Subject: Raised floor for our computer rooms

Hello,

We fit out computer rooms and need a raised floor panel with adjustable supports. Cables and cooling air run underneath, so the floor has to be closed. We expect to take 300,000 bays a year. Each bay comes with a full set of supports, so it can stand alone or join others into a floor.

Our rooms are laid out on a 600 mm grid. The walking surface is to lie 270 mm above the nominal slab, and slabs vary by up to 20 mm either way. We need at least 180 mm of clear height between the supports, even where the slab is high. The rooms are dry, but the slab can be damp. Feet are glued down or held by M8 anchors. Our drilling template puts four anchors on an 80 mm square.

Racks stand on small feet. Tested to EN 12825 with a 25 mm square foot anywhere on a panel, the floor must carry 4,000 N and sink no more than 2.5 mm. It must hold 12,000 N before it fails. Where four panels meet, the support must take 18,000 N straight down.

One person must be able to lift any panel straight up with a suction lifter without disturbing its neighbours, so a panel may weigh 20 kg at most. With panels out, the supports must stay on the grid while people pull cables.

From walking surface to support, the electrical resistance must lie between 1 megohm and 10 gigaohms. Apart from the finish underfoot, nothing that holds the floor up may burn.

Regards,
Project purchasing

# The design

**What the brief comes down to**

The hard load is 4,000 N on 25 × 25 mm, or 6.4 MPa, at the middle, the edge or a corner. I size the panel for 4,450 N to keep a tenth in hand. A slab that varies by 20 mm either way needs floor heights from 250 to 290 mm.

**1. A filled steel shell for the panel**

- Chipboard burns, so it is out.
- A solid steel plate needs about 6.9 mm to stay within 2.5 mm of sag at the middle. That is 19 kg of steel, and the finish uses up the rest of the 20 kg.
- A hollow shell is light but dents. Take a 1.2 mm top sheet on supports 66 mm apart, with the load spread over a 66 mm strip: (4,000 × 66 / 8) / (66 × 1.2² / 6) = 2,080 MPa.

So the shell is filled. The cavity holds 5.7 litres. Ordinary concrete at 2.3 kg/l would bring the panel to about 22 kg, so I use foamed cement at 1.3 kg/l, which weighs 7.4 kg.

**2. Making sheet, pan and cement work together**

The top sheet is 1.2 mm S355 and the pan is 1.2 mm DC01. The pan has 8 × 8 domes, 22 mm high at 66 mm pitch, and each crown is spot-welded to the top sheet. Welds and cement carry the shear between the two skins.

A central foot bends the panel by about 1,500 N·mm per mm of width. Over a lever of about 23 mm that puts 1,500 / 23 / 1.2 = 54 MPa in the top sheet. The pan works harder, because only narrow flats remain between its domes. Its stress must still be worked out before release, at 12,000 N too.

Edges and corners have less panel around them to share the load. A beam 40 mm deep therefore runs round the pan.

**3. Stringers under the edges**

Pedestals alone would leave each head free to wander once the panels are out, and the panel edges open to the air below. Four stringers screwed to the heads tie the grid together and close the edges.

Each stringer is a galvanised DX51D box, 573 × 21 × 40 mm with a 1.5 mm wall. I allow it half of an edge load, 2,000 N, and count on the panel's edge beam for the other half, a split still to be tested. Between screws 556 mm apart that gives 2,000 × 556 / 4 / 1,690 mm³ = 165 MPa. At 12,000 N it would be 495 MPa, where DX51D is sure of only 270, so the stringer needs a stronger steel or a thicker wall, to be worked out with the beam's share.

The pan's beam is as deep as the stringer. The flange lies on the stringers while the beam's corners stand on the heads. The panel is 43.9 mm thick in all, which protects the clear height below.

**4. A panel that drops in and lifts out**

The panel measures 599.6 mm over its trims, 0.4 mm under the grid. The pan has 1.3 mm of play to each stringer (0.7 mm at the heads of its two hole plugs), and the flange laps the stringer's flat by 5.9 mm, or 4.6 mm with the panel pushed fully to one side. Nothing latches.

The finish is 1.5 mm anti-static phenolic laminate. Conductive PVC trims cover the steel's edge, and their tapered skirts lead the panel in between its neighbours.

**5. Setting the height with the frame in place**

A stud threaded into its tube would have to turn with its head, which the stringers prevent. Instead an M18 stud slides in a plain tube and hangs on a nut that rests on the tube's end. One turn lifts it 2.5 mm, and a second nut locks the first.

- The floor height runs from 245 to 295 mm.
- At the top, 71 mm of stud is still in the tube. With 0.8 mm of play the head can tilt 0.65°.
- The tube is S355, 22 × 1.6 mm. Its stress at 18,000 N is 18,000 / 102.5 mm² = 176 MPa. I size the pedestal for 22,000 N, which gives 215 MPa.

The head is a 75 × 75 × 3 mm plate. It beds on a 34 mm collar that reaches under the stringers' ends. The base is 100 mm square, with 9 mm holes on the 80 mm template.

**6. A path for static**

Charge passes through laminate, conductive glue and conductive powder coat into the shell. The shell's corners are masked from the powder, so bare steel meets the zinc of the frame. The site's earth lead is clamped round a tube.

**Making it at 300,000 bays a year**

- **Pan:** blanked, drawn, domes stretched, restruck to depth and trimmed. The two 13 mm fill holes are pierced last, so that forming can't distort them.
- **Top sheet:** blanked from coil.
- **Shell:** spot-welded on every dome and at 15 points along each flange, then powder coated. Plastic parts follow after the oven.
- **Stringer:** punched, roll-formed and seam-welded in a side wall, clear of the screw holes, then countersunk.
- **Head and base:** press tools. The base's beads are only 2 mm high with sloped walls, so they form without a deep draw.
- **Stud:** cold-headed from C10C, thread rolled.
- **Tube:** sawn from stock.
- **Welded pedestal halves:** zinc plated after welding. An 8 mm hole in the base drains the tube.
- **Covering and trims:** the laminate is routed; the PVC is extruded and mitre-sawn.
- **Bought:** M18 thin nuts, M5 × 45 countersunk screws, 13 mm hole plugs, cement.

**Assembly**

1. Weld and coat the shell.
2. Stand it on edge with the holes uppermost. Pump cement in at one until it leaves the other, fit the plugs and let it set.
3. Glue on the trims in a sizing frame, then the covering over their tongues.
4. Weld tubes to bases and studs to heads, then plate them.
5. Run the lock nut and then the adjusting nut onto each stud, stake its thread, and drop it into its tube.
6. Fix the bases, level the heads and jam the lock nuts.
7. Screw down the stringers at 1.5 N·m and lower the panel in.

**Check against the brief**

| Target | Verdict |
|---|---|
| 600 mm grid | Met: 599.6 mm |
| Floor at 270 ± 20 mm | Met: 245 to 295 mm |
| 180 mm clear | Met: 206 mm with the slab 20 mm high |
| M8 anchors on 80 mm | Met: four 9 mm holes on an 80 mm square |
| Bay stands alone or joins others | Met for fit: four pedestals and four stringers a bay, four M5 holes in each head; a lone bay misses 12,000 N by sum, as below |
| 4,000 N, 2.5 mm | To be tested; estimated 1.2 mm at the middle |
| 12,000 N ultimate | Missed by sum in stringer, stud and tube, and the pan's stress is still to be worked out; once all are strong enough, to be tested, at the corner above all |
| 18,000 N on a support | To be tested at full height; tube at 176 MPa |
| Panel 20 kg, lifted by one person | Met: 7.4 + 5.2 + 3.4 + 0.7 = 16.7 kg, a 164 N lift |
| Neighbours undisturbed | Met: straight lift, no fastenings |
| Supports stay on grid | To be tested: stringers tie the heads, but with one screw at each end only the fixed feet keep the frame square |
| 1 megohm to 10 gigaohms | To be tested |
| Structure doesn't burn | Met: steel and cement |
| Closed floor | To be tested; small leaks remain where four corners meet, so either purchasing agrees a leakage limit or the corners get a seal |
| Damp slab | To be tested: the feet are zinc plated |

**Weak spots still open**

- A lone bay loads its pedestals off-centre. A corner foot stands 18 mm from the axis, so 4,000 N puts about 240 MPa in the stud's thread core if the stringers give no help. A foot slightly further in has a longer lever, and at 12,000 N the stringers must share the load. Without that help the stud sees 3 × 240 = 720 MPa, far beyond C10C, and the tube 12,000 × 18 / 488 mm³ + 12,000 / 102.5 mm² = 560 MPa, where S355 yields at 355. Both need a stronger steel or a thicker section, worked out with their welds; a thicker stud takes a wider tube and larger nuts.
- The domes stretch the pan's section from 33 to about 42 mm, some 28 %. That leaves DC01 little reserve. The first tool must prove it, and a deeper-drawing grade is the fallback.
- Flange and beam corners must bear together, which depends on the restrike.
- The screw seats in a 1.5 mm wall, so the driver needs a torque limit.
- Nothing stops a stud being pulled right out. The fitter must keep at least 70 mm in the tube, as a floor could drop with less. So the thread is staked 70 mm from the stud's lower end, once both nuts are on, and the adjusting nut stops there.

**Not yet in the model below**

- Stringer, stud and tube for 12,000 N: hold up release.
- The shell's masked corners: the model paints it all over.

design.py (build123d, millimetres) builds the pieces and their assembly, and ends with product, the parts list, where each made piece names the folder of its shop programs. Its other words: bodies: what moves as one, the first standing still; joins: how the copies of a body hold; joints: a tree, each at 0 in the pose drawn; after: joints that move first; holds_by: the pair that keeps a setting, or hand, or load; lifts_off: kept on by its weight, or free to be pulled out; stops: copies that meet at the end of a range; order: each copy with the way it comes from, and how far; show: about six seconds of the product at work; comes_out: pulls right out; in_place: wound, tied or threaded where it sits; carries: the load of its use; yearly: how many are made in a year; spec: the ratings, loads, sizes and flows of such a product; tools: tool points with their payload.

FILE: design.py
"""One bay of a raised access floor: a cement-filled steel panel on four stringers and four pedestals."""
from math import radians, tan

from build123d import *

GRID = 600
FLOOR_HEIGHT = 245  # slab to walking face, at the lowest setting
RAISE = 50  # height adjustment, which leaves 70 of the stud in the tube

# Stringer; a countersunk DIN 965 M5 screw goes through both walls into the head, and is tightened to 1.5 N m
STRINGER_L, STRINGER_W, STRINGER_H = 573, 21, 40
STRINGER_T, STRINGER_R = 1.5, 1.5  # wall and inside radius
SCREW_D, SCREW_PITCH, SCREW_L, SCREW_HEAD, SCREW_K = 5, 0.8, 45, 9.2, 2.5
CROSS_L, CROSS_W, CROSS_DEEP = 5.2, 1, 2.5
SCREW_AT = 22  # from the pedestal's axis
SCREW_SPAN = GRID - 2 * SCREW_AT  # the countersinks centre the screws, and so set the grid
SCREW_HOLE, SCREW_SUNK = 5.5, 0.2  # ISO 273; the screw's head lies clear of the panel
SEAT_D, SEAT_MOUTH = 7.8, SCREW_D + 2 * (SCREW_K + SCREW_SUNK)

# Panel; its pieces have z = 0 in the weld plane between top sheet and pan
PANEL_W = GRID - 0.4  # over the trims, which are glued on in a sizing frame; leaves a joint to the next panel
COVER_T = 1.5
SHEET_T = 1.2  # top sheet and pan
PAN_DEPTH = STRINGER_H  # the flange lies on the stringers, and the edge beam's corners stand on the heads
PANEL_T = PAN_DEPTH + 2 * SHEET_T + COVER_T  # over the edge beam
TRIM_W, TRIM_WALL, TRIM_R, TRIM_LEAD = 5, 1.2, 0.5, 0.4
TONGUE_W, TONGUE_T, TRIM_CLEAR = 2, 0.5, 0.2  # the trim is tucked under the covering, and ends above the stringer
RIM_GAP, GLUE, MITRE_GAP = 0.2, 0.1, 0.3  # room at the steel's coated edge, round the covering and at the mitres
SHELL, SHELL_R = PANEL_W - 2 * (TRIM_WALL + RIM_GAP), 2
COVER, TRIM_L = PANEL_W - 2 * (TRIM_W + GLUE), PANEL_W - MITRE_GAP
REBATE_H = TONGUE_T + GLUE
PAN_W, PAN_CORNER, PAN_DRAFT = 574, 12, 1  # inside, at the mouth
PAN_R, FLANGE_R = 4, 3  # radii of the drawn edges on the inner face; the flange's is restruck
FIELD_W, FIELD_CORNER, FIELD_DRAFT = 546, 12, 15  # the raised field within the edge beam
DOMES, DOME_PITCH, DOME_H = 8, 66, 22
DOME_FOOT, DOME_SLOPE, DOME_R = 30, 55, 21
FILL_D, FILL_AT, FILL_DOWN = 13, 3 * DOME_PITCH, PAN_DEPTH / 2  # fill and vent hole in the rear wall, which is uppermost for filling
PLUG_HEAD, PLUG_TALL, PLUG_DEEP, PLUG_WALL = 16.5, 0.8, 9.5, 1.1  # a flush head, which passes the stringer
PLUG_SHANK, PLUG_BARB, PLUG_RAMP, PLUG_SLOT = 12.9, 13.6, 3.8, 1.6

# Pedestal
HEAD_W, HEAD_T, PLATE_R = 75, 3, 1.5
CORNER_HOLE, CORNER_SPAN = 5.5, 60  # corner holes; the site's earth lead is clamped round a tube
DENT_AT, DENT_L, DENT_W, DENT_H = 8.5, 6, 3.8, 1  # weld projections at their height after welding
NECK_H = 1  # necks under the tapped holes make five pitches of thread
STUD_D, STUD_PITCH, STUD_L = 18, 2.5, 150  # ISO 261 M18
STUD_BLANK, STUD_POINT = 16.25, 1  # with its zinc the rolled thread stays within ISO 965 6g
COLLAR_D, COLLAR_H, COLLAR_R = 34, 6, 0.5  # weld collar; the head beds on its rim, under the stringers' ends
RECESS_D = 26  # the projections are welded to its floor
NUT_AF, NUT_H = 27, 9  # ISO 4035 M18
TUBE_D, TUBE_WALL, TUBE_L = 22, 1.6, 167
BASE_W, BASE_T = 100, 2
ANCHOR_D, ANCHOR_SPAN = 9, 80  # ISO 273 clearance for M8 slab anchors
DRAIN_D = 8  # lets the plating bath out of the tube
BEAD_H, BEAD_SLOPE, BEAD_R = 2, 35, 2
BEAD_OUT, BEAD_IN, BEAD_CORNER, ANCHOR_LAND = 86, 79, 2.5, 12  # at the crest
RIB_W, RIB_ROOT, RING_R, POCKET_R = 4, 5, 23, 7.5
LOBE_AT, LOBE_R = 8.5, 10.5  # the tube's seat

# Heights
WELD_Z = FLOOR_HEIGHT - COVER_T - SHEET_T
STRINGER_TOP = WELD_Z - SHEET_T
HEAD_TOP = STRINGER_TOP - STRINGER_H
STUD_TOP = HEAD_TOP - HEAD_T
THREAD_TOP = COLLAR_H + STUD_PITCH  # below the stud's top
NUT_Z = BASE_T + TUBE_L

STAND = (Align.CENTER, Align.CENTER, Align.MIN)
HANG = (Align.CENTER, Align.CENTER, Align.MAX)
REAR_WALL = Pos(0, PAN_W / 2) * Rot(-90 - PAN_DRAFT, 0, 0)  # y runs down its inner face, z points out
FILLS = [REAR_WALL * Pos(way * FILL_AT, FILL_DOWN, SHEET_T) for way in (-1, 1)]
FILL_AXIS = [round(v, 4) for v in Plane(REAR_WALL).z_dir]


def edges_at(part, z, within=2 * GRID):
    """The edges at one height, inside a square rim."""
    level = part.edges().filter_by(lambda e: abs((e @ 0).Z - z) + abs((e @ 0.5).Z - z) < 1e-4)
    return level.filter_by(lambda e: max(abs((e @ 0.5).X), abs((e @ 0.5).Y)) < within / 2 - SHELL_R)


def upright(part):
    return part.faces().filter_by(lambda f: abs(f.normal_at().Z) < 1e-4)


def shift(skin, slope):
    """How far the corner of a slope moves sideways through a sheet's thickness."""
    return skin * tan(radians(slope / 2))


def dome_form(skin):
    foot = DOME_FOOT - shift(skin, DOME_SLOPE)
    crown = foot - DOME_H / tan(radians(DOME_SLOPE))
    rim = DOME_PITCH / 2 - SHEET_T / 2
    with BuildPart() as dome:
        with BuildSketch(Plane.XZ) as section:
            Polygon((0, -PAN_R), (rim, -PAN_R), (rim, 0), (foot, 0), (crown, DOME_H), (0, DOME_H), align=None)
            fillet(section.vertices().sort_by_distance((crown, DOME_H))[0], DOME_R - skin)
            fillet(section.vertices().sort_by_distance((foot, 0))[0], PAN_R + skin)
        revolve(axis=Axis.Z)
    return dome.part


def pan_form(skin, width=SHELL):
    """A plate with the pan's shape under it: skin 0 gives the inner face, skin SHEET_T the outer."""
    floor, field = -PAN_DEPTH - skin, -DOME_H - skin
    wall, step = shift(skin, 90 - PAN_DRAFT), shift(skin, 90 - FIELD_DRAFT)
    with BuildPart() as form:
        with BuildSketch(Plane.XY.offset(-skin)):
            RectangleRounded(PAN_W + 2 * wall, PAN_W + 2 * wall, PAN_CORNER + wall)
        extrude(amount=-PAN_DEPTH)
        draft(upright(form), Plane.XY.offset(-skin), -PAN_DRAFT)
        with BuildSketch(Plane.XY.offset(floor)):
            RectangleRounded(FIELD_W - 2 * step, FIELD_W - 2 * step, FIELD_CORNER - step)
        extrude(amount=field - floor, mode=Mode.SUBTRACT)
        draft(upright(form), Plane.XY.offset(floor), -FIELD_DRAFT)
        with BuildSketch(Plane.XY.offset(-skin)):
            RectangleRounded(width, width, SHELL_R)
        extrude(amount=PANEL_T)
        fillet(edges_at(form, floor), PAN_R + skin)
        fillet(edges_at(form, field), PAN_R - skin)
        fillet(edges_at(form, -skin, width), FLANGE_R - skin)
        with Locations((0, 0, field)), GridLocations(DOME_PITCH, DOME_PITCH, DOMES, DOMES):
            add(dome_form(skin), mode=Mode.SUBTRACT)
    return form.part


def make_pan():
    """A drawn tray: flange, edge beam, and domes whose flat crowns are welded to the top sheet."""
    with BuildPart() as pan:
        add(pan_form(SHEET_T))
        add(pan_form(0), mode=Mode.SUBTRACT)
        with Locations(FILLS):
            Cylinder(FILL_D / 2, 4 * SHEET_T, mode=Mode.SUBTRACT)
    return pan.part


def make_cement_core():
    """Foamed cement, pumped into the welded shell while this stands on edge; it sets there."""
    with BuildPart() as core:
        add(pan_form(0))
        Box(GRID, GRID, 2 * PANEL_T, align=STAND, mode=Mode.SUBTRACT)
        with Locations(FILLS):
            Cylinder(PLUG_BARB / 2, PLUG_DEEP, align=HANG, mode=Mode.SUBTRACT)
    return core.part


def make_top_sheet():
    with BuildPart() as sheet:
        with BuildSketch():
            RectangleRounded(SHELL, SHELL, SHELL_R)
        extrude(amount=SHEET_T)
    return sheet.part


def make_covering():
    with BuildPart() as covering:
        Box(COVER - 2 * TONGUE_W, COVER - 2 * TONGUE_W, REBATE_H, align=STAND)
        with Locations((0, 0, REBATE_H)):
            Box(COVER, COVER, COVER_T - REBATE_H, align=STAND)
    return covering.part


def trim_section():
    """A band that lies on the top sheet, its tongue, and a tapered skirt over the steel's edge. x runs inward."""
    top, tongue, foot = SHEET_T + COVER_T, SHEET_T + TONGUE_T, TRIM_CLEAR - SHEET_T
    with BuildSketch() as section:
        Polygon((TRIM_LEAD, foot), (TRIM_WALL, foot), (TRIM_WALL, SHEET_T), (TRIM_W + TONGUE_W, SHEET_T),
                (TRIM_W + TONGUE_W, tongue), (TRIM_W, tongue), (TRIM_W, top), (0, top), (0, SHEET_T), align=None)
        fillet(section.vertices().sort_by_distance((0, top))[0], TRIM_R)
    return section.sketch


def make_edge_trim():
    with BuildPart() as trim:
        with BuildSketch(Plane.YZ):
            add(trim_section())
        extrude(amount=TRIM_L / 2, both=True)
        with BuildSketch():  # mitres
            Polygon((-TRIM_L / 2, 0), (TRIM_L / 2, 0), (0, TRIM_L / 2), align=None)
        extrude(amount=TRIM_W, both=True, mode=Mode.INTERSECT)
    return trim.part


def make_fill_plug():
    shank, barb = PLUG_SHANK / 2, PLUG_BARB / 2
    bore = shank - PLUG_WALL
    with BuildPart() as plug:
        with BuildSketch(Plane.XZ):
            Polygon((0, 0), (bore, 0), (bore, -PLUG_DEEP), (bore + PLUG_WALL / 2, -PLUG_DEEP), (barb, -PLUG_RAMP),
                    (shank, -SHEET_T / 2), (shank, 0), (PLUG_HEAD / 2, 0), (PLUG_HEAD / 2, PLUG_TALL), (0, PLUG_TALL), align=None)
        revolve(axis=Axis.Z)
        with Locations((0, 0, -SHEET_T)), PolarLocations(0, 2, angular_range=180):  # four fingers
            Box(PLUG_HEAD, PLUG_SLOT, PLUG_DEEP, align=HANG, mode=Mode.SUBTRACT)
    return plug.part


def make_stringer():
    """A box with its welded seam in a side wall; z = 0 is its top."""
    with BuildPart() as stringer:
        with BuildSketch(Plane.YZ):
            with Locations((0, -STRINGER_H / 2)):
                RectangleRounded(STRINGER_W, STRINGER_H, STRINGER_R + STRINGER_T)
                RectangleRounded(STRINGER_W - 2 * STRINGER_T, STRINGER_H - 2 * STRINGER_T, STRINGER_R, mode=Mode.SUBTRACT)
        extrude(amount=STRINGER_L / 2, both=True)
        with GridLocations(SCREW_SPAN, 0, 2, 1):
            CounterSinkHole(SEAT_D / 2, SEAT_MOUTH / 2, STRINGER_H / 2, 90)
            Hole(SCREW_HOLE / 2)
    return stringer.part


def make_stringer_screw():
    """z = 0 is the top of its head."""
    head, shank = SCREW_HEAD / 2, SCREW_D / 2
    with BuildPart() as screw:
        with BuildSketch(Plane.XZ):
            Polygon((0, 0), (0, -SCREW_L), (shank, -SCREW_L), (shank, -SCREW_K), (head, head - shank - SCREW_K), (head, 0), align=None)
        revolve(axis=Axis.Z)
        chamfer(edges_at(screw, -SCREW_L), 0.6 * SCREW_PITCH)
        with BuildSketch(Plane.XZ, Plane.YZ):  # cross recess
            Polygon((-CROSS_L / 2, 0), (-CROSS_W, -CROSS_DEEP), (CROSS_W, -CROSS_DEEP), (CROSS_L / 2, 0), align=None)
        extrude(amount=CROSS_W / 2, both=True, mode=Mode.SUBTRACT)
    return screw.part


def make_head():
    """z = 0 is the face that the stringers lie on."""
    with BuildPart() as head:
        with BuildSketch():
            RectangleRounded(HEAD_W, HEAD_W, PLATE_R)
        extrude(amount=-HEAD_T)
        for z, mode in ((-HEAD_T, Mode.ADD), (0, Mode.SUBTRACT)):
            with BuildSketch(Plane.XY.offset(z)):
                with PolarLocations(DENT_AT, 4):
                    SlotOverall(DENT_L + 2 * DENT_H, DENT_W + 2 * DENT_H)
            extrude(amount=-DENT_H, taper=45, mode=mode)
        with PolarLocations(SCREW_AT, 4):
            Cylinder((SCREW_D + HEAD_T) / 2, HEAD_T + NECK_H, align=HANG)
            Hole(SCREW_D / 2)
        with GridLocations(CORNER_SPAN, CORNER_SPAN, 2, 2):
            Hole(CORNER_HOLE / 2)
    return head.part


def make_stud():
    """z = 0 is its top. The thread is staked 70 from the lower end once both nuts are on."""
    with BuildPart() as stud:
        Cylinder(COLLAR_D / 2, COLLAR_H, align=HANG)
        fillet(stud.edges().filter_by(GeomType.CIRCLE), COLLAR_R)
        Cylinder(STUD_BLANK / 2, THREAD_TOP, align=HANG)
        with Locations((0, 0, -THREAD_TOP)):
            Cylinder(STUD_D / 2, STUD_L - THREAD_TOP, align=HANG)
        chamfer(edges_at(stud, -STUD_L), STUD_POINT)
        Cylinder(RECESS_D / 2, DENT_H, align=HANG, mode=Mode.SUBTRACT)
    return stud.part


def make_nut():
    with BuildPart() as nut:
        with BuildSketch():
            RegularPolygon(NUT_AF / 2, 6, major_radius=False)
        extrude(amount=NUT_H)
        with BuildSketch(Plane.XZ):  # 30 degree chamfers
            Polygon((0, 0), (NUT_AF / 2, 0), (NUT_AF / 2 + NUT_H / 2 / tan(radians(30)), NUT_H / 2), (NUT_AF / 2, NUT_H), (0, NUT_H), align=None)
        revolve(axis=Axis.Z, mode=Mode.INTERSECT)
        Hole(STUD_D / 2)
    return nut.part


def make_tube():
    with BuildPart() as tube:
        Cylinder(TUBE_D / 2, TUBE_L, align=STAND)
        Hole(TUBE_D / 2 - TUBE_WALL)
    return tube.part


def base_form(skin, width=BASE_W):
    """A block with the base's beads on it: skin 0 gives the upper face, skin BASE_T the underside."""
    flat, less = BASE_T - skin, shift(skin, BEAD_SLOPE)
    with BuildPart() as form:
        with BuildSketch(Plane.XY.offset(flat + BEAD_H)) as crest:  # a frame, four ribs and a ring
            Rectangle(BEAD_OUT - 2 * less, BEAD_OUT - 2 * less)
            with GridLocations(ANCHOR_SPAN, ANCHOR_SPAN, 2, 2):
                Circle(ANCHOR_LAND + less, mode=Mode.SUBTRACT)
            fillet(crest.vertices(), BEAD_CORNER - less)
            with BuildSketch(mode=Mode.SUBTRACT) as pockets:
                Rectangle(BEAD_IN + 2 * less, BEAD_IN + 2 * less)
                Circle(RING_R - less, mode=Mode.SUBTRACT)
                for angle in (45, -45):
                    Rectangle(2 * BASE_W, RIB_W - 2 * less, angle, mode=Mode.SUBTRACT)
                fillet(pockets.vertices().sort_by_distance((0, 0))[8:], POCKET_R + less)
                fillet(pockets.vertices().sort_by_distance((0, 0))[:8], RIB_ROOT + less)
            with BuildSketch(mode=Mode.SUBTRACT) as seat:  # it lies on the slab, under the tube; four noses stiffen it
                with PolarLocations(LOBE_AT, 4, 45):
                    Circle(LOBE_R + less)
                fillet(seat.vertices().sort_by_distance((0, 0))[:4], BEAD_CORNER - less)
        extrude(amount=-BEAD_H)
        draft(upright(form), Plane.XY.offset(flat + BEAD_H), 90 - BEAD_SLOPE)
        with BuildSketch(Plane.XY.offset(flat)):
            RectangleRounded(width, width, PLATE_R)
        extrude(amount=-BASE_W / 4)
        fillet(edges_at(form, flat + BEAD_H), BEAD_R + BASE_T - skin)
        fillet(edges_at(form, flat, width), BEAD_R + skin)
    return form.part


def make_base():
    with BuildPart() as base:
        add(base_form(0))
        add(base_form(BASE_T, 2 * BASE_W), mode=Mode.SUBTRACT)
        with GridLocations(ANCHOR_SPAN, ANCHOR_SPAN, 2, 2):
            Hole(ANCHOR_D / 2)
        Hole(DRAIN_D / 2)
    return base.part


CORNERS = [(x * GRID / 2, y * GRID / 2) for x, y in ((1, -1), (1, 1), (-1, 1), (-1, -1))]
SIDES = [Rot(0, 0, 90 * k) * Pos(0, -GRID / 2) for k in range(4)]
SCREWS = [side * Pos(end * SCREW_SPAN / 2, 0, STRINGER_TOP - SCREW_SUNK) for side in SIDES for end in (-1, 1)]

if __name__ == "__main__":
    base, tube, stud, head, nut = make_base(), make_tube(), make_stud(), make_head(), make_nut()
    stringer, screw = make_stringer(), make_stringer_screw()
    trim, plug = make_edge_trim(), make_fill_plug()
    panel = Pos(0, 0, WELD_Z)
    assembly = Compound(children=[
        *[Pos(x, y, 0) * base for x, y in CORNERS],  # Base
        *[Pos(x, y, BASE_T) * tube for x, y in CORNERS],  # Tube
        *[Pos(x, y, NUT_Z) * nut for x, y in CORNERS],  # Adjusting nut
        *[Pos(x, y, NUT_Z + NUT_H) * nut for x, y in CORNERS],  # Lock nut
        *[Pos(x, y, STUD_TOP) * stud for x, y in CORNERS],  # Stud
        *[Pos(x, y, HEAD_TOP) * head for x, y in CORNERS],  # Head
        *[side * Pos(0, 0, STRINGER_TOP) * stringer for side in SIDES],  # Stringer
        *[place * screw for place in SCREWS],  # Stringer screw
        panel * make_pan(),  # Pan-1
        panel * make_top_sheet(),  # Top sheet-1
        panel * make_cement_core(),  # Cement core-1
        *[panel * fill * plug for fill in FILLS],  # Fill plug
        panel * Pos(0, 0, SHEET_T) * make_covering(),  # Covering-1
        *[panel * side * Pos(0, (GRID - PANEL_W) / 2) * trim for side in SIDES],  # Edge trim
    ])


def copies(name, count=4):
    return [f"{name}-{k + 1}" for k in range(count)]


def thread(male, d, pitch, z0, z1, x=0, y=0):
    return {"male": male, "d": d, "pitch": pitch, "from": [x, y, z0], "to": [x, y, z1]}


UP, DOWN = [0, 0, 1], [0, 0, -1]
LEGS = range(1, 5)
TURNS, UNLOCK = 360 * RAISE / STUD_PITCH, -360
LIFT = 200  # the panel lies by its weight and is lifted straight out
PANEL_LOAD, PEDESTAL_LOAD, STRINGER_LOAD = 4450, 22000, 2000  # ratings in newtons
FOOT_AT = (PANEL_W - 25) / 2  # the 25 square test foot of EN 12825, at the edge
NUT = {"bought": "hexagon thin nut M18, ISO 4035, zinc plated", "material": "steel", "finish": "zinc steel", "grams": 26,
       "threads": [thread(False, STUD_D, STUD_PITCH, 0, NUT_H)]}

product = {
    "name": "Raised floor panel on stringers and pedestals",
    "yearly": 300000,
    "pieces": {
        "Base": {"folder": "base", "material": "steel DC01", "finish": "zinc steel"},
        "Tube": {"folder": "tube", "material": "structural steel S355", "finish": "zinc steel"},
        "Stud": {"folder": "stud", "material": "cold-heading steel C10C", "finish": "zinc steel",
                 "threads": [thread(True, STUD_D, STUD_PITCH, -THREAD_TOP, -STUD_L)]},
        "Head": {"folder": "head", "material": "mild steel S235", "finish": "zinc steel",
                 "threads": [thread(False, SCREW_D, SCREW_PITCH, 0, -HEAD_T - NECK_H, p.position.X, p.position.Y) for p in PolarLocations(SCREW_AT, 4)]},
        "Stringer": {"folder": "stringer", "material": "galvanised steel DX51D", "finish": "zinc steel"},
        "Pan": {"folder": "pan", "material": "steel DC01", "finish": "#85928f paint"},
        "Top sheet": {"folder": "top_sheet", "material": "structural steel S355", "finish": "#85928f paint"},
        "Covering": {"folder": "covering", "material": "phenolic laminate", "finish": "#dddbe2 plastic"},  # anti-static HPL
        "Edge trim": {"folder": "edge_trim", "material": "PVC", "finish": "black plastic"},  # conductive
        "Cement core": {"bought": "lightweight cement grout, 1.3 kg/l, poured wet", "material": "concrete", "finish": "#b9b5aa paint", "grams": 7400},
        "Fill plug": {"bought": "hole plug 13 mm, flush head 16.5 x 0.8, panel 0.8 to 3.2", "material": "pa66", "finish": "black plastic", "grams": 0.6},
        "Adjusting nut": NUT,
        "Lock nut": NUT,
        "Stringer screw": {"bought": f"countersunk cross-recess screw M{SCREW_D} x {SCREW_L}, DIN 965, 4.8, zinc plated", "material": "steel",
                           "finish": "zinc steel", "grams": 6, "threads": [thread(True, SCREW_D, SCREW_PITCH, -SCREW_K, -SCREW_L)]},
    },
    "bodies": {
        "feet": copies("Base") + copies("Tube"),
        "frame": copies("Stud") + copies("Head") + copies("Stringer") + copies("Stringer screw", 8),
        "panel": ["Pan-1", "Top sheet-1", "Cement core-1", "Covering-1"] + copies("Fill plug", 2) + copies("Edge trim"),
        **{f"nut {k}": [f"Adjusting nut-{k}"] for k in LEGS},
        **{f"lock {k}": [f"Lock nut-{k}"] for k in LEGS},
    },
    "joins": [
        *[[f"Tube-{k}", f"Base-{k}", "weld"] for k in LEGS],  # resistance weld on the tube's end
        *[[f"Stud-{k}", f"Head-{k}", "weld"] for k in LEGS],  # projection weld
        ["Top sheet-1", "Pan-1", "weld"],  # 4 mm spot welds: 15 along each flange, one on each dome
        ["Covering-1", "Top sheet-1", "glue"],  # conductive glue; static drains through it and the shell to the frame
        *[[trim, sheet, "glue"] for trim in copies("Edge trim") for sheet in ("Top sheet-1", "Covering-1")],
        *[[plug, "Pan-1", "snap"] for plug in copies("Fill plug", 2)],
    ],
    "joints": [
        # The floor's weight keeps each adjusting nut on its tube; nothing links the four
        {"name": "height", "type": "slide", "on": "feet", "moves": "frame", "at": [*CORNERS[0], NUT_Z], "axis": UP, "range": [0, RAISE],
         "comes_out": True, "lifts_off": True},
        # The fitter frees each lock nut and turns each adjusting nut with a 27 spanner; it runs down the stud as far as the head rises
        *[{"name": f"adjust {k}", "type": "screw", "on": "frame", "moves": f"nut {k}", "at": [*CORNERS[k - 1], NUT_Z], "axis": DOWN,
           "pitch": STUD_PITCH, "range": [0, TURNS], "after": {f"lock {k}": UNLOCK, "height": RAISE},
           "holds_by": [f"Lock nut-{k}", f"Adjusting nut-{k}"]} for k in LEGS],
        # A lock nut backs off to the thread's end at any height, and runs down as far as its adjusting nut has gone
        *[{"name": f"lock {k}", "type": "screw", "on": "frame", "moves": f"lock {k}", "at": [*CORNERS[k - 1], NUT_Z], "axis": DOWN,
           "pitch": STUD_PITCH, "range": [UNLOCK, TURNS], "after": {f"adjust {k}": TURNS, "height": RAISE}} for k in LEGS],
        {"name": "lift", "type": "slide", "on": "frame", "moves": "panel", "at": [0, 0, WELD_Z], "axis": UP, "range": [0, LIFT],
         "comes_out": True, "lifts_off": True},
    ],

    "stops": [{"joint": "height", "at": 0, "between": [f"Adjusting nut-{k}", f"Tube-{k}"]} for k in LEGS],

    "order": [
        {"put": copies("Base")},  # tubes are welded on in the works; on site the bases are glued or anchored to the slab
        {"put": copies("Tube"), "from": UP, "travel": 20},
        *[{"group": f"top {k}", "steps": [
            {"put": [f"Head-{k}"]}, {"put": [f"Stud-{k}"], "from": DOWN, "travel": 20},
            {"put": [f"Lock nut-{k}"], "from": DOWN, "travel": STUD_L}, {"put": [f"Adjusting nut-{k}"], "from": DOWN, "travel": STUD_L}]} for k in LEGS],
        {"group": "panel", "steps": [
            {"put": ["Pan-1"]},
            {"put": ["Top sheet-1"], "from": UP, "travel": 20},
            {"put": ["Cement core-1"], "in_place": "poured"},
            {"put": copies("Fill plug", 2), "from": FILL_AXIS, "travel": 30},
            *[{"put": [trim], "from": UP, "travel": 20} for trim in copies("Edge trim")],
            {"put": ["Covering-1"], "from": UP, "travel": 20}]},
        *[{"put": [f"@top {k}"], "from": UP, "travel": STUD_L} for k in LEGS],
        {"put": copies("Stringer"), "from": UP, "travel": STRINGER_H},
        {"put": copies("Stringer screw", 8), "from": UP, "travel": SCREW_L},
        {"put": ["@panel"], "from": UP, "travel": 60},
    ],
    "show": [
        {"move": {"lift": LIFT}, "seconds": 1.5},
        {"move": {f"lock {k}": UNLOCK / 2 for k in LEGS}, "seconds": 0.5},
        {"move": {"height": RAISE, **{f"adjust {k}": TURNS for k in LEGS}}, "seconds": 2},
        {"move": {f"lock {k}": TURNS for k in LEGS}, "seconds": 1},
        {"move": {"lift": 0}, "seconds": 1.5},
    ],
    "carries": [{"on": ["Covering-1"], "newtons": PANEL_LOAD}],
    "spec": {
        "size": [GRID + BASE_W, GRID + BASE_W, FLOOR_HEIGHT],
        "grams": 23000,
        "mates": [["Base-1", f"holes {ANCHOR_SPAN}"], ["Head-1", f"M{SCREW_D}"]],
        "swap": {"pull": UP, "grip": "Covering-1", "tools": True},  # only the panel comes out, on a suction lifter
        "loads": [*[{"on": "Covering-1", "newtons": PANEL_LOAD, "way": DOWN, "at": [x, y, FLOOR_HEIGHT]}  # middle, edge and corner
                    for x, y in ((0, 0), (0, -FOOT_AT), (FOOT_AT, -FOOT_AT))],
                  {"on": "Head-1", "newtons": PEDESTAL_LOAD, "way": DOWN, "at": [*CORNERS[0], HEAD_TOP]},  # rated under a flat platen
                  {"on": "Stringer-1", "newtons": STRINGER_LOAD, "way": DOWN, "at": [0, -GRID / 2, STRINGER_TOP]}],
    },
}
